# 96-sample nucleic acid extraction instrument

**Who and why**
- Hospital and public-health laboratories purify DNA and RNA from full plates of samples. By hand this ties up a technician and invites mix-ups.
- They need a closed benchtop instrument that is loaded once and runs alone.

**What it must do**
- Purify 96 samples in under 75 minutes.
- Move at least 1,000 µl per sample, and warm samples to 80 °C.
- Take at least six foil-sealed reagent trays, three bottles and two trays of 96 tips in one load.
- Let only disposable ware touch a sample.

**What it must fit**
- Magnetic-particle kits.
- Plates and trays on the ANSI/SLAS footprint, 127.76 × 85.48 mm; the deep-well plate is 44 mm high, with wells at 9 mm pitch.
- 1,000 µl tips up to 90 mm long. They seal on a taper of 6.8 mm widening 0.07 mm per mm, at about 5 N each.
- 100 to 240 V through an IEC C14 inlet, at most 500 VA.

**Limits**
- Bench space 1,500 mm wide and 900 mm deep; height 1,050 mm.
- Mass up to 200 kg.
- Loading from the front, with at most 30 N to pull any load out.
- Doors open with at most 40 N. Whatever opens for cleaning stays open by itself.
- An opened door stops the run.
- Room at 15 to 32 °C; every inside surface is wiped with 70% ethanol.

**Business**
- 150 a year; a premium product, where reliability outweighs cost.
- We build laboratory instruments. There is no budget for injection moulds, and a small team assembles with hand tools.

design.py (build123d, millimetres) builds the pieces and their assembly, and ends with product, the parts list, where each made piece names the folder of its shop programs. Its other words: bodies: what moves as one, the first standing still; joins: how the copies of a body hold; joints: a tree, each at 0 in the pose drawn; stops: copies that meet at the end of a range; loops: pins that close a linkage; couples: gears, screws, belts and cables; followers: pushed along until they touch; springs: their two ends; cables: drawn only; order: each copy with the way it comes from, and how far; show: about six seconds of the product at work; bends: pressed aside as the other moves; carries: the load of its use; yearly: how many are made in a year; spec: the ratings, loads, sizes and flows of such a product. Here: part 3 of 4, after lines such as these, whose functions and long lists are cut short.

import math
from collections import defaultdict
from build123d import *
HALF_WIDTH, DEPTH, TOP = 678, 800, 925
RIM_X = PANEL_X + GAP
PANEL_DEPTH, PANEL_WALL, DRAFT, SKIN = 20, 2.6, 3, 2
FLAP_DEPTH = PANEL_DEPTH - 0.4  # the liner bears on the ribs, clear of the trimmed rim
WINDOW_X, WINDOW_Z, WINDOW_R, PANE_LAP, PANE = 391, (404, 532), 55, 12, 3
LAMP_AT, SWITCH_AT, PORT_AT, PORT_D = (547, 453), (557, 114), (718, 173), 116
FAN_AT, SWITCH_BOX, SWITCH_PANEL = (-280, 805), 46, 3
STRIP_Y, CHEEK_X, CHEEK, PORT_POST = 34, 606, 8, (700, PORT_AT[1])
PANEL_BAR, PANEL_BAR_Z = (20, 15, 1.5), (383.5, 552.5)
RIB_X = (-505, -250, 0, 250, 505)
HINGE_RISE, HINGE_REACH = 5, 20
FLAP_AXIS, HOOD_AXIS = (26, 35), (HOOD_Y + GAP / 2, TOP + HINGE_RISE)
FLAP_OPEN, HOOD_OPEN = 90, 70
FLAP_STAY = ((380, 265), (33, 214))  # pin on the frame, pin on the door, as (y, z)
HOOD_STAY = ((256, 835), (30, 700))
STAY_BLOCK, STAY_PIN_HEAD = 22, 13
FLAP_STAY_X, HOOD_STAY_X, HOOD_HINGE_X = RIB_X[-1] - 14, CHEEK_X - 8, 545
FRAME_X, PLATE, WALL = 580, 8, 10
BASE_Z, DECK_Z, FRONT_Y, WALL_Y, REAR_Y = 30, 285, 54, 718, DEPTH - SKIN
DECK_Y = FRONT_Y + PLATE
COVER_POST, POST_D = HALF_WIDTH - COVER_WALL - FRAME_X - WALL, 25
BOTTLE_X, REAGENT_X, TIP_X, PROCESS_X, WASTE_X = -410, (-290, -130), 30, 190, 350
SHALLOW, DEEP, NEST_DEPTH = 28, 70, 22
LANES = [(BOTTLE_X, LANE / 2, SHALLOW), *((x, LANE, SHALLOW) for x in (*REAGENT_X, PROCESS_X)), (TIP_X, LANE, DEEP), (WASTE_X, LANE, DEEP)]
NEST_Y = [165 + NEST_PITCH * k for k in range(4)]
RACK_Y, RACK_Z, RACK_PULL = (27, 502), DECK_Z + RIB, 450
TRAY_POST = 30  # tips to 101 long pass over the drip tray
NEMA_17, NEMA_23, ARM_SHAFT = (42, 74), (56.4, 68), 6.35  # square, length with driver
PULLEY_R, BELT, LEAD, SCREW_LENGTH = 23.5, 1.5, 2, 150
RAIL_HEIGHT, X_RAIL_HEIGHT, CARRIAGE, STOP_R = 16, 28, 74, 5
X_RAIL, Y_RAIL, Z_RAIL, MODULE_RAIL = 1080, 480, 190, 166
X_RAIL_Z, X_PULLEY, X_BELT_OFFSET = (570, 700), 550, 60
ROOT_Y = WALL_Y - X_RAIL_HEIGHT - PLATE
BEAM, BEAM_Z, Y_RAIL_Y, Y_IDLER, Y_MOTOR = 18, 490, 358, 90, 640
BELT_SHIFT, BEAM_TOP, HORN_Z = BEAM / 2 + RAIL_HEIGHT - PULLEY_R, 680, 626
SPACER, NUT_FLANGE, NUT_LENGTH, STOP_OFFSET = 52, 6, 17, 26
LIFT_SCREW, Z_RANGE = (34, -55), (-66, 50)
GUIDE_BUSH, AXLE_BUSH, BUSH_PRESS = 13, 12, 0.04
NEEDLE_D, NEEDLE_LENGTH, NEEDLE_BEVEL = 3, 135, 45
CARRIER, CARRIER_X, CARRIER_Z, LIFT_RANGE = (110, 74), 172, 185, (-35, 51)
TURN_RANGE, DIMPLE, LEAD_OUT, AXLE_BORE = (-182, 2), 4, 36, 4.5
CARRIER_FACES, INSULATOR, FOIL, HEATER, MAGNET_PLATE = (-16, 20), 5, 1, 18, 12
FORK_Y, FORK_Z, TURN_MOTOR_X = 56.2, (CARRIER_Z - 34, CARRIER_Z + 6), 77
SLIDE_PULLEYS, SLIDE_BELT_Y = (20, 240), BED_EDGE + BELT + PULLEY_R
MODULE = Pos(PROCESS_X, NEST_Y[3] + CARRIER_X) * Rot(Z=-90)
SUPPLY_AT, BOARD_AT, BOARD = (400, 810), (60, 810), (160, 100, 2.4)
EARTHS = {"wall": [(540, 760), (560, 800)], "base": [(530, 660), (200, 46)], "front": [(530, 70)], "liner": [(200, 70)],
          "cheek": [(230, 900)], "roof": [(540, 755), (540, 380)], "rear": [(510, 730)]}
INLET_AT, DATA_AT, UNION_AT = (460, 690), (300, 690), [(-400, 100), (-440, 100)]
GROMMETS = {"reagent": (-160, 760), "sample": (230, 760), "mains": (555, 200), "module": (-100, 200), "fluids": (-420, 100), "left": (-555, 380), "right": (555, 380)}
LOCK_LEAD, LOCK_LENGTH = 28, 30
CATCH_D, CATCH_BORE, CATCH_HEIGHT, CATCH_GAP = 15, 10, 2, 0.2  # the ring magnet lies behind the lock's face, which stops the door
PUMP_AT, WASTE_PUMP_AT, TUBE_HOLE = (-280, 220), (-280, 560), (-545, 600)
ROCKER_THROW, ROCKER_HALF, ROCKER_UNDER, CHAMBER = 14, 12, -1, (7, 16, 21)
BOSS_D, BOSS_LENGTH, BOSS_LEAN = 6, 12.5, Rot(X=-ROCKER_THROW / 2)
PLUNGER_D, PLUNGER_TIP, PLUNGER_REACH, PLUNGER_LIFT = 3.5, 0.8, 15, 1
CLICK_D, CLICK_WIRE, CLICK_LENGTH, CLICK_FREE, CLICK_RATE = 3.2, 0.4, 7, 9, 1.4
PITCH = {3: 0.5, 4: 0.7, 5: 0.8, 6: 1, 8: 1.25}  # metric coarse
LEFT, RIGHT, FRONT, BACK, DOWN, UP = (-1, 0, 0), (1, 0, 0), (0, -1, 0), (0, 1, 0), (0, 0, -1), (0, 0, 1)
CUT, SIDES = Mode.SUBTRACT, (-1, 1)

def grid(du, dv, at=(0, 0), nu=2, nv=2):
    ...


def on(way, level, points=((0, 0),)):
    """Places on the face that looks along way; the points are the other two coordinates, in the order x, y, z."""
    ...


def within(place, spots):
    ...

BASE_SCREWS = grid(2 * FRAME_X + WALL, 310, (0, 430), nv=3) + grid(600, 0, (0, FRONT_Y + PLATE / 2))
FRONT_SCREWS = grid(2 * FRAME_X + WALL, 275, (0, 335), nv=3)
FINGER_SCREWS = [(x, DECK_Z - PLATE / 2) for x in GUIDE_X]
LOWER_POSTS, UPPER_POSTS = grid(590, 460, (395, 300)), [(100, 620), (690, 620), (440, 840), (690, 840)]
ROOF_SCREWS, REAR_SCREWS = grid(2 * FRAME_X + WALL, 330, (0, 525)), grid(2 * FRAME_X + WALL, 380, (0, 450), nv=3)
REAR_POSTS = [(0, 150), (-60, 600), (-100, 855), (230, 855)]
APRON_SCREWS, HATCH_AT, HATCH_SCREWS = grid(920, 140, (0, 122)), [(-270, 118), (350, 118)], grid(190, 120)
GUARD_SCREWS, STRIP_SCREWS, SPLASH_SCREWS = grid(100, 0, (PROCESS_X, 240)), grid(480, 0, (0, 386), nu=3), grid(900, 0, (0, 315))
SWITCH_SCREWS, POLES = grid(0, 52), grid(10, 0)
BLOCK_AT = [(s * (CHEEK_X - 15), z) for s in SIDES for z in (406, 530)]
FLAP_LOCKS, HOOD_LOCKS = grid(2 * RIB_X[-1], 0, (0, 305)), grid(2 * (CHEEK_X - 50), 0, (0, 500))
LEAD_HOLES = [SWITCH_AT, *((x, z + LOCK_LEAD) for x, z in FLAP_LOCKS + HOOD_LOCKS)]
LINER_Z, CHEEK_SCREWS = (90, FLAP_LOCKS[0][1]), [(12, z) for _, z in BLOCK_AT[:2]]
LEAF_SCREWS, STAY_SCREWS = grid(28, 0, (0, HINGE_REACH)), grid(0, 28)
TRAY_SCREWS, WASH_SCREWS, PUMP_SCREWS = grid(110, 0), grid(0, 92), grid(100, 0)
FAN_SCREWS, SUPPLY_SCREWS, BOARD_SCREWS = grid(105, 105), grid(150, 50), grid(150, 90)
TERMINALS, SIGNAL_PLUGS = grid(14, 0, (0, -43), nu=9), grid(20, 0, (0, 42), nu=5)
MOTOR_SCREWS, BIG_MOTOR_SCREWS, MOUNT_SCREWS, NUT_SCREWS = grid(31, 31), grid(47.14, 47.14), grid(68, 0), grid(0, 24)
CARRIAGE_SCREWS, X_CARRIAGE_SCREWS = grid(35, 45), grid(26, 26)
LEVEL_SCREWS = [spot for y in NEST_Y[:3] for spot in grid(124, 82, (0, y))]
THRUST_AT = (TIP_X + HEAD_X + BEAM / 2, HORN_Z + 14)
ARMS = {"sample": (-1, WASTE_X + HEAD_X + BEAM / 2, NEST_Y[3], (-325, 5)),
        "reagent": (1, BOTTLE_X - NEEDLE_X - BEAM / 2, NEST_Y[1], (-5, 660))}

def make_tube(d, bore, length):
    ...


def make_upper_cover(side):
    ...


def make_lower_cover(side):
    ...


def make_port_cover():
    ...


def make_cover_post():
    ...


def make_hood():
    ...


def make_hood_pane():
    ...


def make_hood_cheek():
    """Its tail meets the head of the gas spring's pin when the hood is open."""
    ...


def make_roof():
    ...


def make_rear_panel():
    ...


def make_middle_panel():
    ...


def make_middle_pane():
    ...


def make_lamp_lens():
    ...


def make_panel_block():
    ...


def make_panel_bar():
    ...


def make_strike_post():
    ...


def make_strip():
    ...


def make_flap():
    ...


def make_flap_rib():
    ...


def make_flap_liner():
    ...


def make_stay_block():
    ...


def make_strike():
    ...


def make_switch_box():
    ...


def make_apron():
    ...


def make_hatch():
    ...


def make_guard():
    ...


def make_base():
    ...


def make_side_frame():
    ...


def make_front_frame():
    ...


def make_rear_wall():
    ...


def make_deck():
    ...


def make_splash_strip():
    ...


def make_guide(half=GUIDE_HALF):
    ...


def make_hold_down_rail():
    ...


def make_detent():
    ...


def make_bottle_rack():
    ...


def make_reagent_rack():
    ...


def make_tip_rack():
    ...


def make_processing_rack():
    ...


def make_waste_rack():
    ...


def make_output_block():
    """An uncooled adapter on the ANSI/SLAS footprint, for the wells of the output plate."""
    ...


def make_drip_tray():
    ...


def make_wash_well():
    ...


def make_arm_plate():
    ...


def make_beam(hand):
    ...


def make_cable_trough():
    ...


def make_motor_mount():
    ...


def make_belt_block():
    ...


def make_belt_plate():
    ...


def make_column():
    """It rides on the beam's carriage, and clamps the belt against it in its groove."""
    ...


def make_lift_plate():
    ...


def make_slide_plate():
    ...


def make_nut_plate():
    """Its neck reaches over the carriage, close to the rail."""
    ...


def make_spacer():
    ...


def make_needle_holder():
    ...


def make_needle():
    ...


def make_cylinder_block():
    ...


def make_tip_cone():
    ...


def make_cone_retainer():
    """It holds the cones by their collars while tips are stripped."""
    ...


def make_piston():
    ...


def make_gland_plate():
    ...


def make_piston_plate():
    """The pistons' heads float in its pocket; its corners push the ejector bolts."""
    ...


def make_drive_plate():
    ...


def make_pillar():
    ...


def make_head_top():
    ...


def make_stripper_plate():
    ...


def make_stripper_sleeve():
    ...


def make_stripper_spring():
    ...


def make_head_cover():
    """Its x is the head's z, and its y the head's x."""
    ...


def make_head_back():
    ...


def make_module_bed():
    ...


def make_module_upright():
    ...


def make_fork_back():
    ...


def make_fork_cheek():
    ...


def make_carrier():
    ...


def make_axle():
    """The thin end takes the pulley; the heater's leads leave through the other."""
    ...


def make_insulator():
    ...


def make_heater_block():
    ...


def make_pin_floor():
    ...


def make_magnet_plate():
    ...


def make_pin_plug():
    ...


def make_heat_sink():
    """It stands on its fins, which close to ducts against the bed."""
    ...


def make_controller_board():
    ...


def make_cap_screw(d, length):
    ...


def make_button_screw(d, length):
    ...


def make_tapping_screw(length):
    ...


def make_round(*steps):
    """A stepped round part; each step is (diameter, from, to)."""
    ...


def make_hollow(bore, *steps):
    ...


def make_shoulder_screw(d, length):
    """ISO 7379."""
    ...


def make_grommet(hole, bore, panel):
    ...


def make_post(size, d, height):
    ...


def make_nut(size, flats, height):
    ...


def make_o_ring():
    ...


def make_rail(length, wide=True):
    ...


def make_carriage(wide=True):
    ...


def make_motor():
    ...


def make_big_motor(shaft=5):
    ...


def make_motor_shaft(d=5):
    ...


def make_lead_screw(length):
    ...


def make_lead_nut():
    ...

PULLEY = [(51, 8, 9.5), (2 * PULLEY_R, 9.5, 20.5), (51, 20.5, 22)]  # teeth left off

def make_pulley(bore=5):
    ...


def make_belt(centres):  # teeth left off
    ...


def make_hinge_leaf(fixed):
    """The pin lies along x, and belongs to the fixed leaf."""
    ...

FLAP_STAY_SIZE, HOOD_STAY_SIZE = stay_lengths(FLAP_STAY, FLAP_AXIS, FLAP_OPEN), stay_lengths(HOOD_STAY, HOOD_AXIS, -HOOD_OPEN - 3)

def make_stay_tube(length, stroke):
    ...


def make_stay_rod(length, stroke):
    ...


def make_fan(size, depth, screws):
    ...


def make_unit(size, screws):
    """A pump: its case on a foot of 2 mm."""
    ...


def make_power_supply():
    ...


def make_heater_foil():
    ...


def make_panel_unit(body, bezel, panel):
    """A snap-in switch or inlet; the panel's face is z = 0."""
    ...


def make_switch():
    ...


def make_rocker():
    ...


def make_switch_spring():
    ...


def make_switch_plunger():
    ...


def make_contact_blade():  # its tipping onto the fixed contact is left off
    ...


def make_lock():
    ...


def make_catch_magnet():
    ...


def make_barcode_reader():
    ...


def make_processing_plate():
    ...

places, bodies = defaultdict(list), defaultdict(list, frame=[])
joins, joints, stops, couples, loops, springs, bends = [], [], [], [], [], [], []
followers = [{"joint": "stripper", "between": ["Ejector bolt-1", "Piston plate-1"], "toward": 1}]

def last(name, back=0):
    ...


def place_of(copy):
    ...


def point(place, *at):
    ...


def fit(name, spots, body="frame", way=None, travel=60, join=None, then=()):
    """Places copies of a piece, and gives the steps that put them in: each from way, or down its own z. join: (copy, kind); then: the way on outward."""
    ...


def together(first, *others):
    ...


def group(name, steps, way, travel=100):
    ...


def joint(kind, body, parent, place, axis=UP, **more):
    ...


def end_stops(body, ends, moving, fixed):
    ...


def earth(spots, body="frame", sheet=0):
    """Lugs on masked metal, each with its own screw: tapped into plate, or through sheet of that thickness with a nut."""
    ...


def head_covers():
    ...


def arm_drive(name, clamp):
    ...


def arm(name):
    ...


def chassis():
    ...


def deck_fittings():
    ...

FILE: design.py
def electrics():
    back = WALL_Y + WALL
    (fan,), (supply, board) = on(FRONT, WALL_Y, [FAN_AT]), on(BACK, back, [SUPPLY_AT, BOARD_AT])
    steps = fit("Fan", fan) + fit("Cap screw M4x35", within(fan, on(UP, 25, FAN_SCREWS)))
    steps += fit("Power supply", supply) + fit("Cap screw M4x14", within(supply, on(DOWN, -WALL, SUPPLY_SCREWS)))
    steps += fit("Board post", within(board, on(UP, 0, BOARD_SCREWS))) + fit("Controller board", board * Pos(Z=10))
    steps += fit("Button screw M3x8", within(board, on(UP, 10 + BOARD[2], BOARD_SCREWS)))
    steps += earth(on(BACK, back, EARTHS["wall"])) + fit("Rear post", on(BACK, back, REAR_POSTS))
    steps += fit("Small grommet", on(UP, DECK_Z, [TUBE_HOLE]), join=("Deck-1", "snap"))
    return steps + fit("Grommet", on(FRONT, WALL_Y, GROMMETS.values()), join=("Rear wall-1", "snap"))


def mains_switch(place):
    joint("hinge", "rocker", "frame", place, RIGHT, range=(0, ROCKER_THROW), holds_by=["Switch plunger-1", "Contact blade-1"])
    end_stops("rocker", (0, ROCKER_THROW), "Rocker-1", ["Mains switch-1"] * 2)
    steps = fit("Mains switch", place, join=("Switch box-1", "snap")) + fit("Rocker", place, "rocker") + fit("Contact blade", within(place, on(UP, 0, POLES)))
    for k, seat in enumerate(within(place * BOSS_LEAN, on(DOWN, 0, POLES)), 1):
        body = f"switch plunger {k}"
        steps += fit("Switch spring", seat, "rocker") + fit("Switch plunger", seat, body)
        joint("slide", body, "rocker", seat * Pos(Z=CLICK_LENGTH), DOWN, range=(0, PLUNGER_LIFT))
        springs.append({"copy": last("Switch spring"), "from": ["rocker", point(seat)], "to": [body, point(seat, 0, 0, CLICK_LENGTH)]})
        followers.append({"joint": body, "between": [last("Switch plunger"), f"Contact blade-{k}"], "toward": -1})
    return together(steps)


def front():
    behind, (switch,) = FRONT_Y + PLATE, on(FRONT, FRONT_Y, [SWITCH_AT])
    magnets = on(FRONT, FRONT_Y - LOCK_LENGTH + CATCH_GAP + CATCH_HEIGHT, FLAP_LOCKS + HOOD_LOCKS)
    locks = together(fit("Lock", on(FRONT, FRONT_Y, FLAP_LOCKS + HOOD_LOCKS)), fit("Catch magnet", magnets))
    steps = fit("Front frame", Pos(Y=FRONT_Y)) + locks + fit("Cap screw M4x16", on(BACK, behind, FLAP_LOCKS + HOOD_LOCKS))
    steps += fit("Lamp", on(FRONT, FRONT_Y, [LAMP_AT])) + fit("Switch box", switch) + fit("Tapping screw 19", within(switch, on(DOWN, -PLATE, SWITCH_SCREWS)))
    steps += mains_switch(switch * Pos(Z=SWITCH_BOX))
    steps += fit("Small grommet", on(BACK, behind, LEAD_HOLES), join=("Front frame-1", "snap")) + earth(on(BACK, behind, EARTHS["front"]))
    x, z = THRUST_AT
    block = Location(Plane((x, behind, z), x_dir=UP, z_dir=BACK))
    steps += fit("Stay block", block) + fit("Button screw M4x30", within(block, on(UP, STAY_BLOCK, STAY_SCREWS)))
    thrust = fit("Cap screw M6x30", Pos(x, behind + 12, HORN_Z + 30.5)) + fit("Lock nut", Pos(x, behind + 12, z + 6), way=DOWN)  # set 0.5 over the horn
    steps += group("thrust screw", thrust, UP)
    hatches = on(FRONT, FRONT_Y - SKIN, HATCH_AT)
    steps += fit("Apron", on(FRONT, FRONT_Y)) + fit("Guard", Pos(), way=FRONT) + fit("Button screw M4x10", on(FRONT, FRONT_Y - SKIN, APRON_SCREWS + GUARD_SCREWS))
    steps += fit("Hatch", hatches) + fit("Button screw M4x12", [spot for hatch in hatches for spot in within(hatch, on(UP, SKIN, HATCH_SCREWS))])
    steps = group("front", steps, FRONT) + fit("Cap screw M4x16", on(FRONT, FRONT_Y, FRONT_SCREWS + FINGER_SCREWS) + on(DOWN, BASE_Z - PLATE, BASE_SCREWS[-2:]))
    return steps + earth(on(UP, BASE_Z, EARTHS["base"][1:])) + fit("Strip", Pos(), way=FRONT) + fit("Button screw M4x10", on(FRONT, FRONT_Y - PANE, STRIP_SCREWS))


def side_covers():
    steps = []
    for s, way, side in zip(SIDES, (LEFT, RIGHT), ("left", "right")):
        rim, face = Location(Plane((s * RIM_X, 0, 0), x_dir=(0, s, 0), z_dir=way)), s * (FRAME_X + WALL)
        shells = [(f"Lower {side} cover", rim, LOWER_POSTS), (f"Upper {side} cover", rim, UPPER_POSTS)]
        for name, place, posts in shells + [("Port cover", on(way, face + COVER_POST, [PORT_AT]), [PORT_POST])] * (s > 0):
            shell = fit(name, place) + fit("Cover post", on(way, face, posts), way=(-s, 0, 0), join=(last(name), "glue"))
            steps += group(name.lower(), shell, way) + fit("Tapping screw 25", on((-s, 0, 0), s * FRAME_X, posts), travel=28)
    return steps


def roof_and_rear():
    nuts = on(DOWN, TOP - SKIN, [(s * HOOD_HINGE_X + u, HOOD_AXIS[0] + v) for s in SIDES for u, v in LEAF_SCREWS])
    roof = fit("Roof", Pos()) + fit("Clinch nut", nuts, join=("Roof-1", "press")) + earth(on(DOWN, TOP - SKIN, EARTHS["roof"]), sheet=SKIN)
    steps = group("roof", roof, UP) + fit("Button screw M4x10", on(UP, TOP, ROOF_SCREWS))
    outside = REAR_Y + 1
    panel = fit("Rear panel", on(FRONT, outside)) + fit("Mains inlet", on(BACK, outside, [INLET_AT]), join=("Rear panel-1", "snap"))
    panel += fit("Data socket", on(BACK, outside, [DATA_AT])) + fit("Bulkhead union", on(BACK, outside, UNION_AT)) + fit("Panel nut", on(FRONT, REAR_Y, [DATA_AT, *UNION_AT]))
    panel += earth(on(FRONT, REAR_Y, EARTHS["rear"]), sheet=1)
    return steps + group("rear panel", panel, BACK) + fit("Button screw M4x8", on(BACK, outside, REAR_SCREWS + REAR_POSTS))


def hinge(door, place, fold):
    """The fixed leaf runs to the rear; the door's leaf is folded up from flat by that angle."""
    return together(fit("Fixed leaf", place), fit("Door leaf", place * Rot(X=-fold) * Rot(Z=180), door))


def stay_pin(x, pin, side, body="frame", then=()):
    return fit("Stay pin", on((side, 0, 0), x - 8 * side, [pin]), body, travel=29, then=then)


def stay(kind, door, x, pins, size):
    name, (fixed, moving) = f"{door} stay {len(places[kind + ' tube']) + 1}", (Vector(x, *pin) for pin in pins)
    place = Location(Plane(fixed, x_dir=RIGHT, z_dir=moving - fixed))
    joint("hinge", name, "frame", place, RIGHT)
    joint("slide", name + " rod", name, place * Pos(Z=size[0] - 20), range=(0, size[1]))
    loops.append({"between": [name + " rod", door], "at": list(moving), "axis": RIGHT})
    return together(fit(kind + " tube", place, name, DOWN, 20), fit(kind + " rod", place * Pos(Z=size[0]), name + " rod"))


def stays():
    steps = []
    for s in SIDES:
        anchor, = on(DOWN, DECK_Z - PLATE, [(s * RIB_X[-1], FLAP_STAY[0][0])])
        steps += fit("Stay block", anchor) + fit("Cap screw M4x30", within(anchor, on(UP, STAY_BLOCK, STAY_SCREWS)))
        steps += stay("Damper stay", "flap", s * FLAP_STAY_X, FLAP_STAY, FLAP_STAY_SIZE) + stay_pin(s * FLAP_STAY_X, FLAP_STAY[0], -s)
        steps += stay("Gas spring", "hood", s * HOOD_STAY_X, HOOD_STAY, HOOD_STAY_SIZE) + stay_pin(s * HOOD_STAY_X, HOOD_STAY[0], s)
    return steps


def hood():
    body, skin = "hood", ("Hood-1", "weld")  # TIG stitches on the inside
    joint("hinge", body, "frame", Pos(0, *HOOD_AXIS), LEFT, range=(0, HOOD_OPEN), holds_by=["Gas spring tube-1", "Gas spring rod-1"])
    nuts = on(DOWN, TOP - SKIN, [(s * HOOD_HINGE_X + u, HOOD_AXIS[0] - v) for s in SIDES for u, v in LEAF_SCREWS])
    steps = fit("Hood", Pos(), body)
    for s in SIDES:
        steps += fit("Hood cheek", Pos(s * (CHEEK_X + CHEEK / 2) - CHEEK / 2), body, (s, 0, 0), join=skin)
    steps += earth(on(LEFT, CHEEK_X, EARTHS["cheek"]), body)
    steps += fit("Clinch nut", nuts, body, join=("Hood-1", "press")) + fit("Hood pane", Pos(), body, (0, 1, -1), join=("Hood-1", "glue"))
    glued = ("Middle panel-1", "glue")  # elastic glue for panes and bars, solvent cement for ABS
    panel = fit("Middle panel", on(FRONT, PANEL_DEPTH), body) + fit("Middle pane", on(FRONT, PANEL_WALL + PANE), body, BACK, join=glued)
    panel += fit("Lamp lens", on(BACK, PANEL_WALL, [LAMP_AT]), body, join=glued)
    panel += fit("Panel bar", [Pos(0, PANEL_WALL + PANEL_BAR[0] / 2, z) for z in PANEL_BAR_Z], body, BACK, join=glued)
    panel += fit("Panel block", [Pos(x, 0, z) for x, z in BLOCK_AT], body, BACK, join=glued) + fit("Strike post", on(BACK, PANEL_WALL, HOOD_LOCKS), body, join=glued)
    panel += fit("Strike", on(BACK, PANEL_DEPTH + 1, HOOD_LOCKS), body) + fit("Tapping screw 16", on(BACK, PANEL_DEPTH + 4, HOOD_LOCKS), body)
    steps += group("middle panel", panel, FRONT) + fit("Cap screw M4x35", on(RIGHT, 30 - CHEEK_X, CHEEK_SCREWS) + on(LEFT, CHEEK_X - 30, CHEEK_SCREWS), body)
    steps = group("hood", steps, FRONT, 320)
    for s in SIDES:
        steps += stay_pin(s * HOOD_STAY_X, HOOD_STAY[1], -s, body, then=[(-20 * s, 0, 0), (0, 400, 0), (0, 0, 260)])
    end_stops(body, [0], last("Strike"), [last("Lock")])
    end_stops(body, [HOOD_OPEN], "Hood cheek-1", ["Stay pin-2"])
    return steps


def hood_hinges():
    steps = []
    for s in SIDES:
        steps += hinge("hood", Pos(s * HOOD_HINGE_X, *HOOD_AXIS), 0)
        for leaf, body in (("Fixed leaf", "frame"), ("Door leaf", "hood")):
            steps += fit("Button screw M4x8", within(places[leaf][-1], on(UP, 3 - HINGE_RISE, LEAF_SCREWS)), body)
    return steps


def flap():
    body, inside = "flap", PANEL_DEPTH + 1
    joint("hinge", body, "frame", Pos(0, *FLAP_AXIS), RIGHT, range=(0, FLAP_OPEN), holds_by="hand")  # the locks' permanent magnets keep it shut; let go, it sinks onto its stays
    steps = fit("Flap", on(FRONT, FLAP_DEPTH), body) + fit("Flap rib", [Pos(x) for x in RIB_X], body, BACK, join=("Flap-1", "glue"))
    liner = fit("Flap liner", on(FRONT, inside), body) + earth(on(BACK, inside, EARTHS["liner"]), body, sheet=1)
    steps += group("liner", liner, BACK) + fit("Strike", on(BACK, inside, FLAP_LOCKS), body)
    steps += fit("Tapping screw 16", on(BACK, inside + 3, FLAP_LOCKS) + on(BACK, inside, [(x, z) for x in RIB_X for z in LINER_Z if (x, z) not in FLAP_LOCKS]), body)
    hung = []
    for s in SIDES:
        x = s * RIB_X[-1]
        block, = on(BACK, inside, [(x, FLAP_STAY[1][1])])
        steps += fit("Stay block", block, body) + fit("Tapping screw 38", within(block, on(UP, STAY_BLOCK, STAY_SCREWS)), body)
        steps += [{**hinge(body, Pos(x, *FLAP_AXIS), 90)[0], "from": BACK}]
        steps += fit("Tapping screw 16", within(places["Door leaf"][-1], on(UP, 3 - HINGE_RISE, LEAF_SCREWS)), body)
        hung += fit("Button screw M4x10", within(places["Fixed leaf"][-1], on(UP, 3 - HINGE_RISE, LEAF_SCREWS)), travel=15, then=[(50 * s, 0, 0), (0, -16, 0)])
        hung += stay_pin(s * FLAP_STAY_X, FLAP_STAY[1], -s, body, then=[(0, -3, 0)])
    end_stops(body, [0], last("Strike"), ["Lock-2"])
    end_stops(body, [FLAP_OPEN], "Damper stay rod-1", ["Damper stay tube-1"])
    return group("flap", steps, FRONT) + hung


def racks():
    steps = []
    for k, (kind, (x, _, _)) in enumerate(zip(("Bottle", "Reagent", "Reagent", "Processing", "Tip", "Waste"), LANES), 1):
        body = f"rack {k}"
        rack_steps = fit(kind + " rack", Pos(x, 0, RACK_Z), body, FRONT, 500)
        copy = last(kind + " rack")
        joint("slide", body, "frame", Pos(x, NEST_Y[1], DECK_Z), FRONT, range=(0, RACK_PULL), after={"flap": FLAP_OPEN}, comes_out=True, holds_by=[f"Detent-{k}", copy])
        end_stops(body, [0], copy, ["Deck-1"])
        bends.append([f"Detent-{k}", copy])
        if x == PROCESS_X:
            first, rear = (Pos(x, y, RACK_Z - NEST_DEPTH) for y in (NEST_Y[0], NEST_Y[2]))
            rack_steps += fit("Output block", first, body, join=(copy, "rests")) + fit("Processing plate", rear, "plate")
            joint("slide", "plate", body, rear, range=(0, 40), after={"flap": FLAP_OPEN, body: RACK_PULL}, comes_out=True, holds_by="hand")
            end_stops("plate", [0], "Processing plate-1", [copy])
            rack_steps = group("loaded rack", rack_steps, FRONT, 500)
        if x == TIP_X:
            rack_steps += fit("Set screw M4x8", within(place_of(copy), on(UP, -NEST_DEPTH, LEVEL_SCREWS)), body)
            rack_steps = group("tip rack", rack_steps, FRONT, 500)
        steps += rack_steps
    return steps


# Stay pins, set screws and the screws on what moves are set with thread locker.
# Lead nuts are screwed on, and the doors' hinge screws and stay pins go in with the doors open; the steps give straight ways
order = (chassis() + deck_fittings() + arm_drive("sample", "Belt block-2") + arm_drive("reagent", "Belt block-3")
         + arm("sample") + head_covers() + arm("reagent") + electrics() + stays() + side_covers()
         + front() + racks() + flap() + hood() + roof_and_rear() + hood_hinges())


# ---------------------------------------------------------------- wiring and tubing

cables = []
BAY_Y = WALL_Y + 40  # the looms run here, behind the rear wall


def cable(d, finish, route, shift=0):
    """A route is a list of corners (x, y, z) on the frame, or (x, y, z, body); the cable rounds them."""
    through = []
    for k, ends in enumerate(zip(route, route[1:])):
        run = Vector(ends[1][:3]) - Vector(ends[0][:3])
        way, bend = run.normalized(), min(40, run.length / 3)
        for corner, back in zip(ends, (bend * (k > 0), -bend * (k < len(route) - 2))):
            through.append([(*corner, "frame")[3], list(Vector(corner[:3]) + way * back + (shift, 0, 0)), list(way)])
    cables.append({"d": d, "finish": finish, "through": through})


def leads(*route, colours=("red", "black"), d=2.4, apart=None):
    for s, colour in zip(SIDES, colours):
        cable(d, colour + " plastic", route, s * (apart or d))


def spot(copy, *at):
    """A point in a copy's own axes."""
    return (*point(place_of(copy), *at), next(body for body, names in bodies.items() if copy in names))


def grommet(name, up=0):
    x, z = GROMMETS[name]
    return [(x, y, z + up) for y in (BAY_Y - 10, WALL_Y + WALL + 4, WALL_Y - 4, WALL_Y - 20)]


def board_plug(k):
    """J1 to J9 are terminals, wired from the edge; J10 to J14 are upright signal plugs."""
    u, v = (TERMINALS + SIGNAL_PLUGS)[k - 1]
    way = ((4, 7), (18, 7), (18, 32)) if k <= len(TERMINALS) else ((0, BOARD[2]), (0, 16), (0, 30))
    return [spot("Controller board-1", u, v - out, height) for out, height in way]


def mains():
    (x, z), (a, b) = SWITCH_AT, INLET_AT
    lugs = [[spot(f"Earth lug-{k}", -4.5, 0, up) for up in (1, 12)] for k in range(1, len(places["Earth lug"]) + 1)]
    base, first, star, front_frame, sill, liner, cheek, roof, roof_front, rear = lugs
    terminals = [(SUPPLY_AT[0] + 60, BAY_Y - 15, SUPPLY_AT[1] - down) for down in (75, 57.5)]
    switch = lambda up: [*grommet("mains", up), (x, 200, z + up), (x, DECK_Y + 10, z + up), (x, FRONT_Y - 22, z + up)]
    leads((a - 12, REAR_Y - 44, b), (a - 12, REAR_Y - 52, b - 6), (a - 12, REAR_Y - 50, b - 40), (a, BAY_Y, 260), *switch(-2), colours=("brown", "blue"))
    leads(*switch(2)[::-1], (a + 45, BAY_Y, 280), (a + 45, BAY_Y, b), *terminals, colours=("brown", "blue"))
    for start, between, end in (([(a + 12, REAR_Y - 44, b), (a + 16, REAR_Y - 56, b)], [], first), (star, [], rear), (star, [], roof),
                                (star, [(a + 70, BAY_Y, b + 45)], [(u + 25, v, w) for u, v, w in terminals[::-1]]),
                                (star, [(a + 55, BAY_Y, b), (a + 55, BAY_Y, 280), *grommet("mains", 8)], base), (base, [], front_frame),
                                (sill, [(140, 44, 45), (140, 33, 70, "flap")], liner),  # slack loops at the doors' hinges
                                (roof_front, [(530, 380, 855), (550, 310, 855), (570, 280, 885)], cheek)):
        cable(2.4, "green-yellow plastic", start + between + end[::-1])
    leads(spot("Power supply-1", -90, -57.5, 15), spot("Power supply-1", -90, -75, 20), (BOARD_AT[0], BAY_Y + 15, 890), *board_plug(1)[::-1], d=3)


def arm_loop(name, out=0):
    """The slack loops from the wall to an arm, and from its trough to its stage."""
    hand, x, y, travel = ARMS[name]
    arm, stage, middle = name + " x", name + " y", x + sum(travel) / 2
    return ([(middle, ROOT_Y - 5 - out, 885), (x - hand * 40, ROOT_Y - 5 - out, 830, arm), (x, ROOT_Y - out, 735, arm)],
            [(x, ROOT_Y - 50, 690 + out, arm), (x, 550, 553 + out, arm), (x, Y_RAIL_Y, 553 + out, arm), (x, y - 60 + out, 650, stage), (x, y + out, 760, stage)])

def arm_wiring(name, terminal, motors):
    """Each lead carries on from one drive to the next."""
    hand, x, _, _ = ARMS[name]
    (first, second, lift), (wall, trough) = motors, arm_loop(name)
    rear = [spot(first, out, 0, -45) for out in (50, NEMA_23[0] / 2)]
    top = [spot(lift, 0, 0, -out) for out in (85, NEMA_23[1])]
    under = [(x - hand * 30, ROOT_Y - 10, 660, name + " x"), (x - hand * 30, ROOT_Y, 440, name + " x"), spot(second, 21, 0, -50)]
    u, _, w, _ = board_plug(terminal)[-1]
    for loop in (wall, trough):
        cable(16, "black plastic", loop)
    yield [(u, BAY_Y + 22, w - 60), (u, BAY_Y + 22, 650), *rear]
    yield [*rear[::-1], (GROMMETS[name][0], BAY_Y, 660), *grommet(name), *wall, *under]
    yield [*under[::-1], *trough, *top]
    if name == "sample":
        head = [spot("Piston motor-1", 0, 0, -out) for out in (110, NEMA_23[1])]
        yield [*top[::-1], spot(lift, 60, 30, -100), *head]
        yield [*head[::-1], *(spot("Barcode reader-1", 11, 10, z) for z in (310, 130, 112))]


def module_wiring():
    at = lambda x, y, z, body="module slide": (*point(MODULE, x, y, z), body)
    down = lambda k, up: [*board_plug(k), (board_plug(k)[0][0], BAY_Y + 14, 720), (GROMMETS["module"][0], BAY_Y, 260), *grommet("module", up)]
    slide = [spot("Belt motor-1", 0, 0, -out) for out in (94, NEMA_17[1])]
    lift = [at(LIFT_SCREW[0], -95, 80), spot("Fork motor-1", 0, -21, -30)]
    pump = [spot("Dosing pump-1", 0, out, 40) for out in (90, 60)]
    foil = [at(-60, 40, 220, "frame"), *(at(x, 80, CARRIER_Z + up, "module lift") for x, up in ((50, 15), (CARRIER_X, 0))),
            *(spot("Axle-1", 0, 0, -LEAD_OUT - out) for out in (6, 0)), spot("Axle-1", 0, -6, -LEAD_OUT), spot("Heater foil-1", LEAD_OUT, 0, FOIL)]
    leads(*down(5, 0), *foil, d=1.4, apart=0.7)
    leads(*down(12, 4), *foil, colours=("white", "white"), d=0.8, apart=0.4)
    cable(3.6, "brown plastic", foil[1:])  # a glass-silicone sleeve keeps them from chafing in the axle
    leads(*down(6, -4), at(-40, -125, 45, "frame"), at(200, -100, 70), spot("Sink fan-1", -40, 0, 6), spot("Sink fan-1", -25, 0, 6), d=1.2)
    leads(*down(8, -8), spot("Waste pump-1", 0, 0, 90), spot("Waste pump-1", 0, 0, 55))
    yield [*down(4, 8)[3:], *pump]
    yield [*pump[::-1], (0, 682, 180), *slide]
    yield [*slide[::-1], at(-50, 0, 170, "frame"), at(-40, -100, 120), *lift]
    yield [*lift[::-1], at(50, -105, 200, "module lift"), at(77, -40, 230, "module lift"), spot("Belt motor-2", 0, 35, -90), spot("Belt motor-2", 0, 0, -90), spot("Belt motor-2", 0, 0, -NEMA_17[1])]


def door_wiring():
    def way(k, side, x, z, up):
        u = GROMMETS[side][0]
        return [*board_plug(k), (board_plug(k)[0][0], BAY_Y + 8, 720), (u * 0.8, BAY_Y, 420), *grommet(side, up), (u, 130, 400 + up), (x, DECK_Y + 20, z)]

    def lock(k, plug, up):
        x, z = (FLAP_LOCKS + HOOD_LOCKS)[k]
        side, hole = ("left", "right")[x > 0], z + LOCK_LEAD + up
        return [*way(plug, side, x, hole, up * (1 + k // 2 * 2)), (x, FRONT_Y, hole), (x, FRONT_Y - 8 - up, z + 15)]

    def contact(k, pole):
        return [(x + 1.2 * pole, *rest) for x, *rest in lock(k, 13, 2)]

    for k in range(4):
        leads(*lock(k, 7, -2), d=1.2)
    # The four reed contacts lie in series, so that one open door or broken lead stops the run; the link between the sides runs through the bay
    links = [contact(a, 1)[corner:][::-1] + contact(b, -1)[onward:] for a, corner, b, onward in ((2, -4, 0, -3), (0, 4, 1, 4), (1, -3, 3, -4))]
    for route in (contact(2, -1), *links, contact(3, 1)):
        cable(1.2, "white plastic", route)
    leads(*way(9, "right", *LAMP_AT, 9), spot("Lamp-1", 0, 0, -12), d=1.2)
    leads(*board_plug(6), (-40, BAY_Y + 15, 800), *grommet("reagent", 8), spot("Fan-1", 60, -30, 12), d=1.2)
    leads(*board_plug(11), (DATA_AT[0] - 20, BAY_Y - 5, DATA_AT[1]), spot("Data socket-1", 0, 0, -14), colours=("white", "grey"), d=1.2)


def tubing():
    union = lambda k: [spot(f"Bulkhead union-{k}", 0, 0, -out) for out in (14, 24)]
    cable(4, "white plastic", [*union(1), *grommet("fluids", 5), (-400, 400, 110), *(spot("Dosing pump-1", -25, out, 90) for out in (90, 60))])
    cable(7, "white plastic", [*union(2), *grommet("fluids", -5), *(spot("Waste pump-1", -25, out, 35) for out in (50, 20))])
    cable(7, "white plastic", [*(spot("Drain barb-1", 0, 0, out) for out in (18, 60)), *(spot("Waste pump-1", 30, 0, out) for out in (90, 55))])
    u, x = TUBE_HOLE[0], ARMS["reagent"][1]
    for k in range(1, 5):
        wall, trough = arm_loop("reagent", 4 * k + 4)
        riser = [(*grid(4.2, 4.2, TUBE_HOLE)[k - 1], z) for z in (DECK_Z - 40, DECK_Z - 15, DECK_Z + 15, 840)]
        cable(4, "white plastic", [*(spot("Dosing pump-1", 0, 20 * k - 50, out) for out in (150, 165)), (x, 450, 195), *riser, (u + 40, 660, 900), *wall, *trough,
                                     *(spot(f"Needle-{k}", 3 * (up > 20), 0, NEEDLE_LENGTH + up) for up in (330, 220, 20, 0))])


mains()
door_wiring()
tubing()
for terminal, runs in ((2, arm_wiring("sample", 2, ("Arm motor-1", "Belt motor-3", "Lift motor-1"))),
                       (3, arm_wiring("reagent", 3, ("Arm motor-2", "Belt motor-4", "Lift motor-2"))), (4, module_wiring())):
    for k, run in enumerate(runs):
        leads(*board_plug(terminal) * (k == 0), *run)
        cable(2.2, "grey plastic", board_plug(10) * (k == 0) + run)  # the RS-485 pair

def copies(name, piece):
    return [place * piece for place in places[name]]


if __name__ == "__main__":
    assembly = Compound(children=[
        *copies("Base", make_base()),  # Base
        *copies("Foot", make_round((40, 0, BASE_Z - PLATE), (8, -12, 0))),  # Foot
        *copies("Earth lug", make_tube(10, 4.3, 1)),  # Earth lug
        *copies("Module rail", make_rail(MODULE_RAIL)),  # Module rail
        *copies("Module carriage", make_carriage()),  # Module carriage
        *copies("Module bed", make_module_bed()),  # Module bed
        *copies("Module upright", make_module_upright()),  # Module upright
        *copies("Belt block", make_belt_block()),  # Belt block
        *copies("Heat sink", make_heat_sink()),  # Heat sink
        *copies("Sink fan", make_fan(50, 12, grid(40, 40))),  # Sink fan
        *copies("Spacer", make_spacer()),  # Spacer
        *copies("Motor mount", make_motor_mount()),  # Motor mount
        *copies("Belt motor", make_motor()),  # Belt motor
        *copies("Motor shaft", make_motor_shaft()),  # Motor shaft
        *copies("Pulley", make_pulley()),  # Pulley
        *copies("Idler post", make_post(6, 14, 20)),  # Idler post
        *copies("Idler stud", make_round((6, -8, 0), (14, 0, 8.9), (8, 8.9, 23.1), (12, 23.1, 25))),  # Idler stud
        *copies("Idler", make_hollow(8.04, *PULLEY)),  # Idler
        *copies("Slide belt", make_belt(SLIDE_PULLEYS[1] - SLIDE_PULLEYS[0])),  # Slide belt
        *copies("Belt plate", make_belt_plate()),  # Belt plate
        *copies("Fork motor", make_motor()),  # Fork motor
        *copies("Fork screw", make_lead_screw(SCREW_LENGTH)),  # Fork screw
        *copies("Pin plug", make_pin_plug()),  # Pin plug
        *copies("Magnet pin", make_round((3, 0, 40))),  # Magnet pin
        *copies("O-ring", make_o_ring()),  # O-ring
        *copies("Carrier", make_carrier()),  # Carrier
        *copies("Insulator", make_insulator()),  # Insulator
        *copies("Heater foil", make_heater_foil()),  # Heater foil
        *copies("Heater block", make_heater_block()),  # Heater block
        *copies("Pin floor", make_pin_floor()),  # Pin floor
        *copies("Magnet plate", make_magnet_plate()),  # Magnet plate
        *copies("Axle", make_axle()),  # Axle
        *copies("Fork cheek", make_fork_cheek()),  # Fork cheek
        *copies("Axle bush", make_hollow(8, (16, -1, 0), (AXLE_BUSH + BUSH_PRESS, 0, PLATE))),  # Axle bush
        *copies("Fork back", make_fork_back()),  # Fork back
        *copies("Turn belt", make_belt(CARRIER_X - TURN_MOTOR_X)),  # Turn belt
        *copies("Nut plate", make_nut_plate()),  # Nut plate
        *copies("Lead nut", make_lead_nut()),  # Lead nut
        *copies("Dosing pump", make_unit((88, 120, 150), PUMP_SCREWS)),  # Dosing pump
        *copies("Waste pump", make_unit((88, 40, 55), PUMP_SCREWS)),  # Waste pump
        *copies("Side frame", make_side_frame()),  # Side frame
        *copies("Deck", make_deck()),  # Deck
        *copies("Rear wall", make_rear_wall()),  # Rear wall
        *copies("X rail", make_rail(X_RAIL, False)),  # X rail
        *copies("X carriage", make_carriage(False)),  # X carriage
        *copies("Splash strip", make_splash_strip()),  # Splash strip
        *copies("Guide", make_guide()),  # Guide
        *copies("Hold-down rail", make_hold_down_rail()),  # Hold-down rail
        *copies("Detent", make_detent()),  # Detent
        *copies("Tray post", make_post(4, 8, TRAY_POST)),  # Tray post
        *copies("Drip tray", make_drip_tray()),  # Drip tray
        *copies("Wash well", make_wash_well()),  # Wash well
        *copies("Drain barb", make_hollow(3, (6, -12, 0), (10, 0, 5), (5, 5, 18))),  # Drain barb
        *copies("Arm motor", make_big_motor(ARM_SHAFT)),  # Arm motor
        *copies("Arm shaft", make_motor_shaft(ARM_SHAFT)),  # Arm shaft
        *copies("Arm pulley", make_pulley(ARM_SHAFT)),  # Arm pulley
        *copies("X belt", make_belt(2 * X_PULLEY)),  # X belt
        *copies("Sample beam", make_beam(-1)),  # Sample beam
        *copies("Arm plate", make_arm_plate()),  # Arm plate
        *copies("Y rail", make_rail(Y_RAIL)),  # Y rail
        *copies("Y carriage", make_carriage()),  # Y carriage
        *copies("Cable trough", make_cable_trough()),  # Cable trough
        *copies("Column", make_column()),  # Column
        *copies("Y belt", make_belt(Y_MOTOR - Y_IDLER)),  # Y belt
        *copies("Z rail", make_rail(Z_RAIL)),  # Z rail
        *copies("Z carriage", make_carriage()),  # Z carriage
        *copies("Cylinder block", make_cylinder_block()),  # Cylinder block
        *copies("Tip cone", make_tip_cone()),  # Tip cone
        *copies("Cone retainer", make_cone_retainer()),  # Cone retainer
        *copies("Gland plate", make_gland_plate()),  # Gland plate
        *copies("Pillar", make_pillar()),  # Pillar
        *copies("Stripper spring", make_stripper_spring()),  # Stripper spring
        *copies("Stripper sleeve", make_stripper_sleeve()),  # Stripper sleeve
        *copies("Stripper plate", make_stripper_plate()),  # Stripper plate
        *copies("Ejector bolt", make_shoulder_screw(6, 80)),  # Ejector bolt
        *copies("Drive plate", make_drive_plate()),  # Drive plate
        *copies("Guide bush", make_hollow(10, (16, 0, 2), (GUIDE_BUSH + BUSH_PRESS, -20, 0))),  # Guide bush
        *copies("Piston plate", make_piston_plate()),  # Piston plate
        *copies("Piston", make_piston()),  # Piston
        *copies("Head top", make_head_top()),  # Head top
        *copies("Piston motor", make_big_motor()),  # Piston motor
        *copies("Piston screw", make_lead_screw(65)),  # Piston screw
        *copies("Slide plate", make_slide_plate()),  # Slide plate
        *copies("Lift plate", make_lift_plate()),  # Lift plate
        *copies("Lift motor", make_big_motor()),  # Lift motor
        *copies("Lift screw", make_lead_screw(SCREW_LENGTH)),  # Lift screw
        *copies("Head cover", make_head_cover()),  # Head cover
        *copies("Head back", make_head_back()),  # Head back
        *copies("Barcode reader", make_barcode_reader()),  # Barcode reader
        *copies("Reagent beam", make_beam(1)),  # Reagent beam
        *copies("Needle holder", make_needle_holder()),  # Needle holder
        *copies("Needle", make_needle()),  # Needle
        *copies("Fan", make_fan(120, 25, FAN_SCREWS)),  # Fan
        *copies("Power supply", make_power_supply()),  # Power supply
        *copies("Board post", make_post(3, 5.5, 10)),  # Board post
        *copies("Controller board", make_controller_board()),  # Controller board
        *copies("Rear post", make_post(4, 8, REAR_Y - WALL_Y - WALL)),  # Rear post
        *copies("Small grommet", make_grommet(16, 11, PLATE)),  # Small grommet
        *copies("Grommet", make_grommet(32, 26, WALL)),  # Grommet
        *copies("Stay block", make_stay_block()),  # Stay block
        *copies("Damper stay tube", make_stay_tube(*FLAP_STAY_SIZE)),  # Damper stay tube
        *copies("Damper stay rod", make_stay_rod(*FLAP_STAY_SIZE)),  # Damper stay rod
        *copies("Stay pin", make_shoulder_screw(8, 16)),  # Stay pin
        *copies("Gas spring tube", make_stay_tube(*HOOD_STAY_SIZE)),  # Gas spring tube
        *copies("Gas spring rod", make_stay_rod(*HOOD_STAY_SIZE)),  # Gas spring rod
        *copies("Lower left cover", make_lower_cover(-1)),  # Lower left cover
        *copies("Cover post", make_cover_post()),  # Cover post
        *copies("Upper left cover", make_upper_cover(-1)),  # Upper left cover
        *copies("Lower right cover", make_lower_cover(1)),  # Lower right cover
        *copies("Upper right cover", make_upper_cover(1)),  # Upper right cover
        *copies("Port cover", make_port_cover()),  # Port cover
        *copies("Front frame", make_front_frame()),  # Front frame
        *copies("Lock", make_lock()),  # Lock
        *copies("Catch magnet", make_catch_magnet()),  # Catch magnet
        *copies("Lamp", make_round((8, -12, 0), (11, 0, 44))),  # Lamp
        *copies("Switch box", make_switch_box()),  # Switch box
        *copies("Mains switch", make_switch()),  # Mains switch
        *copies("Rocker", make_rocker()),  # Rocker
        *copies("Contact blade", make_contact_blade()),  # Contact blade
        *copies("Switch spring", make_switch_spring()),  # Switch spring
        *copies("Switch plunger", make_switch_plunger()),  # Switch plunger
        *copies("Lock nut", make_nut(6, 10, 5.2)),  # Lock nut
        *copies("Apron", make_apron()),  # Apron
        *copies("Guard", make_guard()),  # Guard
        *copies("Hatch", make_hatch()),  # Hatch
        *copies("Strip", make_strip()),  # Strip
        *copies("Bottle rack", make_bottle_rack()),  # Bottle rack
        *copies("Reagent rack", make_reagent_rack()),  # Reagent rack
        *copies("Processing rack", make_processing_rack()),  # Processing rack
        *copies("Output block", make_output_block()),  # Output block
        *copies("Processing plate", make_processing_plate()),  # Processing plate
        *copies("Tip rack", make_tip_rack()),  # Tip rack
        *copies("Waste rack", make_waste_rack()),  # Waste rack
        *copies("Flap", make_flap()),  # Flap
        *copies("Flap rib", make_flap_rib()),  # Flap rib
        *copies("Flap liner", make_flap_liner()),  # Flap liner
        *copies("Earth nut", make_nut(4, 7, 3.2)),  # Earth nut
        *copies("Strike", make_strike()),  # Strike
        *copies("Fixed leaf", make_hinge_leaf(True)),  # Fixed leaf
        *copies("Door leaf", make_hinge_leaf(False)),  # Door leaf
        *copies("Hood", make_hood()),  # Hood
        *copies("Hood cheek", make_hood_cheek()),  # Hood cheek
        *copies("Clinch nut", make_hollow(4, (5.4, -0.9, 0), (7.9, 0, 2))),  # Clinch nut
        *copies("Hood pane", make_hood_pane()),  # Hood pane
        *copies("Middle panel", make_middle_panel()),  # Middle panel
        *copies("Middle pane", make_middle_pane()),  # Middle pane
        *copies("Lamp lens", make_lamp_lens()),  # Lamp lens
        *copies("Panel bar", make_panel_bar()),  # Panel bar
        *copies("Panel block", make_panel_block()),  # Panel block
        *copies("Strike post", make_strike_post()),  # Strike post
        *copies("Roof", make_roof()),  # Roof
        *copies("Rear panel", make_rear_panel()),  # Rear panel
        *copies("Mains inlet", make_panel_unit((47.3, 27.8, 45), (51, 31, 3), 1)),  # Mains inlet
        *copies("Data socket", make_round((12, -14, 0), (17, 0, 12))),  # Data socket
        *copies("Bulkhead union", make_hollow(3, (12, -14, 0), (17, 0, 8))),  # Bulkhead union
        *copies("Panel nut", make_nut(12, 18, 6)),  # Panel nut
        *copies("Button screw M3x8", make_button_screw(3, 8)),  # Button screw M3x8
        *copies("Button screw M4x8", make_button_screw(4, 8)),  # Button screw M4x8
        *copies("Button screw M4x10", make_button_screw(4, 10)),  # Button screw M4x10
        *copies("Button screw M4x12", make_button_screw(4, 12)),  # Button screw M4x12
        *copies("Button screw M4x16", make_button_screw(4, 16)),  # Button screw M4x16
        *copies("Button screw M4x30", make_button_screw(4, 30)),  # Button screw M4x30
        *copies("Cap screw M3x8", make_cap_screw(3, 8)),  # Cap screw M3x8
        *copies("Cap screw M3x10", make_cap_screw(3, 10)),  # Cap screw M3x10
        *copies("Cap screw M3x12", make_cap_screw(3, 12)),  # Cap screw M3x12
        *copies("Cap screw M3x16", make_cap_screw(3, 16)),  # Cap screw M3x16
        *copies("Cap screw M3x20", make_cap_screw(3, 20)),  # Cap screw M3x20
        *copies("Cap screw M4x8", make_cap_screw(4, 8)),  # Cap screw M4x8
        *copies("Cap screw M4x10", make_cap_screw(4, 10)),  # Cap screw M4x10
        *copies("Cap screw M4x12", make_cap_screw(4, 12)),  # Cap screw M4x12
        *copies("Cap screw M4x14", make_cap_screw(4, 14)),  # Cap screw M4x14
        *copies("Cap screw M4x16", make_cap_screw(4, 16)),  # Cap screw M4x16
        *copies("Cap screw M4x20", make_cap_screw(4, 20)),  # Cap screw M4x20
        *copies("Cap screw M4x25", make_cap_screw(4, 25)),  # Cap screw M4x25
        *copies("Cap screw M4x30", make_cap_screw(4, 30)),  # Cap screw M4x30
        *copies("Cap screw M4x35", make_cap_screw(4, 35)),  # Cap screw M4x35
        *copies("Cap screw M4x65", make_cap_screw(4, 65)),  # Cap screw M4x65
        *copies("Cap screw M5x12", make_cap_screw(5, 12)),  # Cap screw M5x12
        *copies("Cap screw M5x20", make_cap_screw(5, 20)),  # Cap screw M5x20
        *copies("Cap screw M6x8", make_cap_screw(6, 8)),  # Cap screw M6x8
        *copies("Cap screw M6x30", make_cap_screw(6, 30)),  # Cap screw M6x30
        *copies("Set screw M3x6", make_round((3, -6, 0))),  # Set screw M3x6
        *copies("Set screw M4x8", make_round((4, -8, 0))),  # Set screw M4x8
        *copies("Tapping screw 16", make_tapping_screw(16)),  # Tapping screw 16
        *copies("Tapping screw 19", make_tapping_screw(19)),  # Tapping screw 19
        *copies("Tapping screw 25", make_tapping_screw(25)),  # Tapping screw 25
        *copies("Tapping screw 38", make_tapping_screw(38)),  # Tapping screw 38
    ])

WHITE, GREY, TEAL = "#e4e2e6 paint", "#8d8d92 paint", "#0b6a80 clear"
MADE = [
    ("ABS", GREY, "Lower left cover, Lower right cover, Upper left cover, Upper right cover, Port cover"),
    ("ABS", WHITE, "Flap, Middle panel"),
    ("ABS", "light grey plastic", "Cover post, Flap rib, Panel block, Strike post"),
    ("ABS V0", "black plastic", "Switch box"),
    ("PETG", TEAL, "Hood pane, Middle pane"),
    ("PETG", "#c3c0e6 plastic", "Strip"),
    ("PETG", "#7fae3c plastic", "Lamp lens"),
    ("aluminium 5052-H32", WHITE, "Hood, Hood cheek, Roof"),
    ("aluminium 5052-H32", "#8a8878 paint", "Apron, Hatch, Guard"),
    ("aluminium 5052-H32", "black anodised aluminium", "Head cover, Head back"),
    ("aluminium 6061-T6", "black anodised aluminium", "Base, Deck"),
    ("aluminium 6061-T6", "anodised aluminium", "Side frame, Front frame, Rear wall, Sample beam, Reagent beam, Arm plate, Slide plate, Module bed, Module upright, Fork back"),
    ("aluminium 6061-T6", "anodised aluminium", "Stay block, Motor mount, Belt block, Column, Lift plate, Nut plate, Spacer, Needle holder, Cylinder block, Cone retainer, Gland plate, "
     "Piston plate, Drive plate, Head top, Stripper plate, Fork cheek, Carrier, Heater block, Pin floor, Magnet plate, Output block"),
    ("aluminium 6063-T6", "black anodised aluminium", "Guide, Hold-down rail, Splash strip, Heat sink"),
    ("aluminium 6063-T6", "anodised aluminium", "Cable trough, Panel bar"),
    ("aluminium 6061-T6", "aluminium", "Pin plug"),
    ("steel DC01", GREY, "Rear panel"),
    ("steel DC01", "zinc steel", "Strike"),
    ("stainless steel 304", "stainless steel", "Flap liner, Belt plate, Piston"),
    ("stainless steel 303", "stainless steel", "Pillar, Axle"),
    ("stainless steel 316", "stainless steel", "Needle"),
    ("stainless spring steel 301", "stainless steel", "Detent"),
    ("stainless steel 304", "stainless steel", "Stripper spring"),
    ("brass C360", "brass", "Stripper sleeve"),
    ("acetal (POM)", "black plastic", "Bottle rack, Reagent rack, Tip rack, Processing rack, Waste rack, Drip tray, Wash well"),
    ("PEEK", "#cdb48c plastic", "Tip cone, Insulator"),
    ("FR4", "green plastic", "Controller board"),
]
STANDARD = {"Cap screw ": "ISO4762 ", "Button screw ": "ISO7380 ", "Set screw ": "ISO4026 ", "Tapping screw ": "TAPPING 4.2x"}


def threads(d, z0, z1, points=((0, 0),), male=False, pitch=None):
    return [{"male": male, "d": d, "pitch": pitch or PITCH[d], "from": [u, v, z0], "to": [u, v, z1]} for u, v in points]


def bought(what, finish="steel", **more):
    return {"bought": what, "finish": finish, **more}


STEPPER, BIG_STEPPER = (f"NEMA {size} stepper motor with encoder and RS-485 driver 24 V {rating}" for size, rating in ((17, "12 W 0.5 Nm"), (23, "20 W 1.0 Nm")))
FORK_STEPPER, LIFT_STEPPER, PISTON_STEPPER = (f"{unit}, integral lead screw Tr8x2 x {length}, stainless steel"
                                              for unit, length in ((STEPPER, SCREW_LENGTH), (BIG_STEPPER, SCREW_LENGTH), (BIG_STEPPER, 65)))
BIG_MOTOR = {"finish": "black paint", "grams": 780}
MOTOR = {"finish": "black paint", "grams": 480, "threads": threads(3, 0, -5, MOTOR_SCREWS)}
IDLER, HINGE = "ball-bearing idler pulley 47 mm on an eccentric M6 stud", "butt hinge 44 x 52"
SWITCH = f"snap-in rocker switch, 2 pole, 250 V 16 A, plunger springs {CLICK_RATE} N/mm, wire {CLICK_WIRE}, free length {CLICK_FREE}, operating force 5 N"
LOCK = f"magnetic door lock 24 V 3 W with reed contact and 18 N permanent catch, N38 ring magnet {CATCH_D} x {CATCH_BORE} x {CATCH_HEIGHT}"
DAMPER, GAS_SPRING, X_GUIDE = "telescopic damper stay, 15 N", "gas spring 120 N", f"size 15 profile rail ball guide {X_RAIL} long, 2 carriages, stainless steel"

pieces = {name: {"folder": name.lower().replace(" ", "_").replace("-", "_"), "material": material, "finish": finish}
          for material, finish, names in MADE for name in names.split(", ")}
pieces["Detent"]["flexible"] = True
pieces |= {name: {"bought": name.replace(kind, code)} for name in places for kind, code in STANDARD.items() if name.startswith(kind)}
for kind, length in (("Y", Y_RAIL), ("Z", Z_RAIL), ("Module", MODULE_RAIL)):
    guide = f"size 15 wide profile rail ball guide {length} long, stainless steel"
    pieces |= {kind + " rail": bought(guide, "stainless steel"), kind + " carriage": bought(guide, "stainless steel", threads=threads(4, RAIL_HEIGHT, RAIL_HEIGHT - 5, CARRIAGE_SCREWS))}
pieces |= {kind + " belt": bought(f"toothed belt T5 x 10, {kind} axis", "#c8861a plastic", material="rubber PU") for kind in ("X", "Y", "Slide", "Turn")}
pieces |= {
    "X rail": bought(X_GUIDE, "stainless steel"), "X carriage": bought(X_GUIDE, "stainless steel", threads=threads(4, X_RAIL_HEIGHT, X_RAIL_HEIGHT - 5, X_CARRIAGE_SCREWS)),
    "Belt motor": bought(STEPPER, **MOTOR), "Motor shaft": bought(STEPPER),
    "Arm motor": bought(BIG_STEPPER, **BIG_MOTOR), "Arm shaft": bought(BIG_STEPPER),
    "Fork motor": bought(FORK_STEPPER, **MOTOR), "Fork screw": bought(FORK_STEPPER, "stainless steel", threads=threads(8, 2.5, SCREW_LENGTH, male=True, pitch=LEAD)),
    "Lift motor": bought(LIFT_STEPPER, **BIG_MOTOR), "Lift screw": bought(LIFT_STEPPER, "stainless steel", threads=threads(8, 2.5, SCREW_LENGTH, male=True, pitch=LEAD)),
    "Piston motor": bought(PISTON_STEPPER, **BIG_MOTOR), "Piston screw": bought(PISTON_STEPPER, "stainless steel", threads=threads(8, 2.5, 65, male=True, pitch=LEAD)),
    "Lead nut": bought("bronze flange nut Tr8x2", "bronze", threads=threads(8, 0, NUT_LENGTH, pitch=LEAD)),
    **{name: bought(f"toothed pulley T5, 30 teeth, bore {bore}", "aluminium", threads=[{"male": False, "d": 4, "pitch": 0.7, "from": [10, 0, 4], "to": [bore / 2, 0, 4]}])
       for name, bore in (("Pulley", 5), ("Arm pulley", ARM_SHAFT))},
    "Idler": bought(IDLER, "aluminium"), "Idler stud": bought(IDLER, threads=threads(6, 0, -8, male=True)),  # its eccentric, which tensions the belt, is drawn true
    "Idler post": bought("spacer bolt M6 x 20", threads=threads(6, 0, -7, male=True) + threads(6, 20, 11)),
    "Rear post": bought("spacer bolt M4 x 70", threads=threads(4, 0, -7, male=True) + threads(4, 70, 61)),
    "Tray post": bought(f"spacer bolt M4 x {TRAY_POST}", threads=threads(4, 0, -7, male=True) + threads(4, TRAY_POST, TRAY_POST - 9)),
    "Board post": bought("spacer bolt M3 x 10", "brass", threads=threads(3, 0, -7, male=True) + threads(3, 10, 1)),
    "Axle bush": bought("flanged sintered bronze bush 8 x 12 x 9", "bronze"), "Guide bush": bought("flanged sintered bronze bush 10 x 13 x 22", "bronze"),
    "Ejector bolt": bought("shoulder screw 6 x 80, M5", threads=threads(5, 0, -9.5, male=True)),
    "Stay pin": bought("shoulder screw 8 x 16, M6", threads=threads(6, 0, -11, male=True)),
    "O-ring": {"bought": "ORING 6x1"}, "Clinch nut": {"bought": "CLINCH M4"}, "Panel nut": {"bought": "ISO4035 M12x1"},
    "Earth nut": {"bought": "ISO4032 M4"}, "Lock nut": {"bought": "ISO4032 M6"},
    "Magnet pin": bought("neodymium rod magnet 3 x 40, N42H", "chrome"),
    "Foot": bought("levelling foot 40 mm, M8", "black plastic", threads=threads(8, 0, -12, male=True)),
    "Fixed leaf": bought(HINGE, "blackened steel"), "Door leaf": bought(HINGE, "blackened steel"),
    "Damper stay tube": bought(DAMPER, "white paint"), "Damper stay rod": bought(DAMPER, "chrome"),
    "Gas spring tube": bought(GAS_SPRING, "black paint"), "Gas spring rod": bought(GAS_SPRING, "chrome"),
    "Lock": bought(LOCK, grams=110, threads=threads(4, 0, 10)),
    "Catch magnet": bought(LOCK, "chrome"),
    "Mains switch": bought(SWITCH, "black plastic"), "Rocker": bought(SWITCH, "black plastic"),
    "Switch plunger": bought(SWITCH, "white plastic", material="PA6"), "Contact blade": bought(SWITCH, "brass", material="brass C260"),
    "Switch spring": bought(SWITCH, material="spring steel"),
    "Mains inlet": bought("snap-in IEC C14 inlet with fuses and filter 250 V 6 A", "black plastic"),
    "Power supply": bought("enclosed power supply 100-240 V to 24 V 350 W", "aluminium", grams=800, threads=threads(4, 0, 5, SUPPLY_SCREWS)),
    "Earth lug": bought("earth ring terminal M4", "brass"),
    "Grommet": bought("rubber grommet 32", "black rubber", material="rubber EPDM"), "Small grommet": bought("rubber grommet 16", "black rubber", material="rubber EPDM"),
    "Data socket": bought("M12 panel socket for RS-485", threads=threads(12, 0, -14, male=True, pitch=1)),
    "Lamp": bought("green LED indicator 24 V 0.3 W, M8", "green plastic", threads=threads(8, 0, -12, male=True)),
    "Fan": bought("fan 120 mm 24 V 3 W", "black plastic", grams=160), "Sink fan": bought("fan 50 mm 24 V 2 W", "black plastic", grams=25),
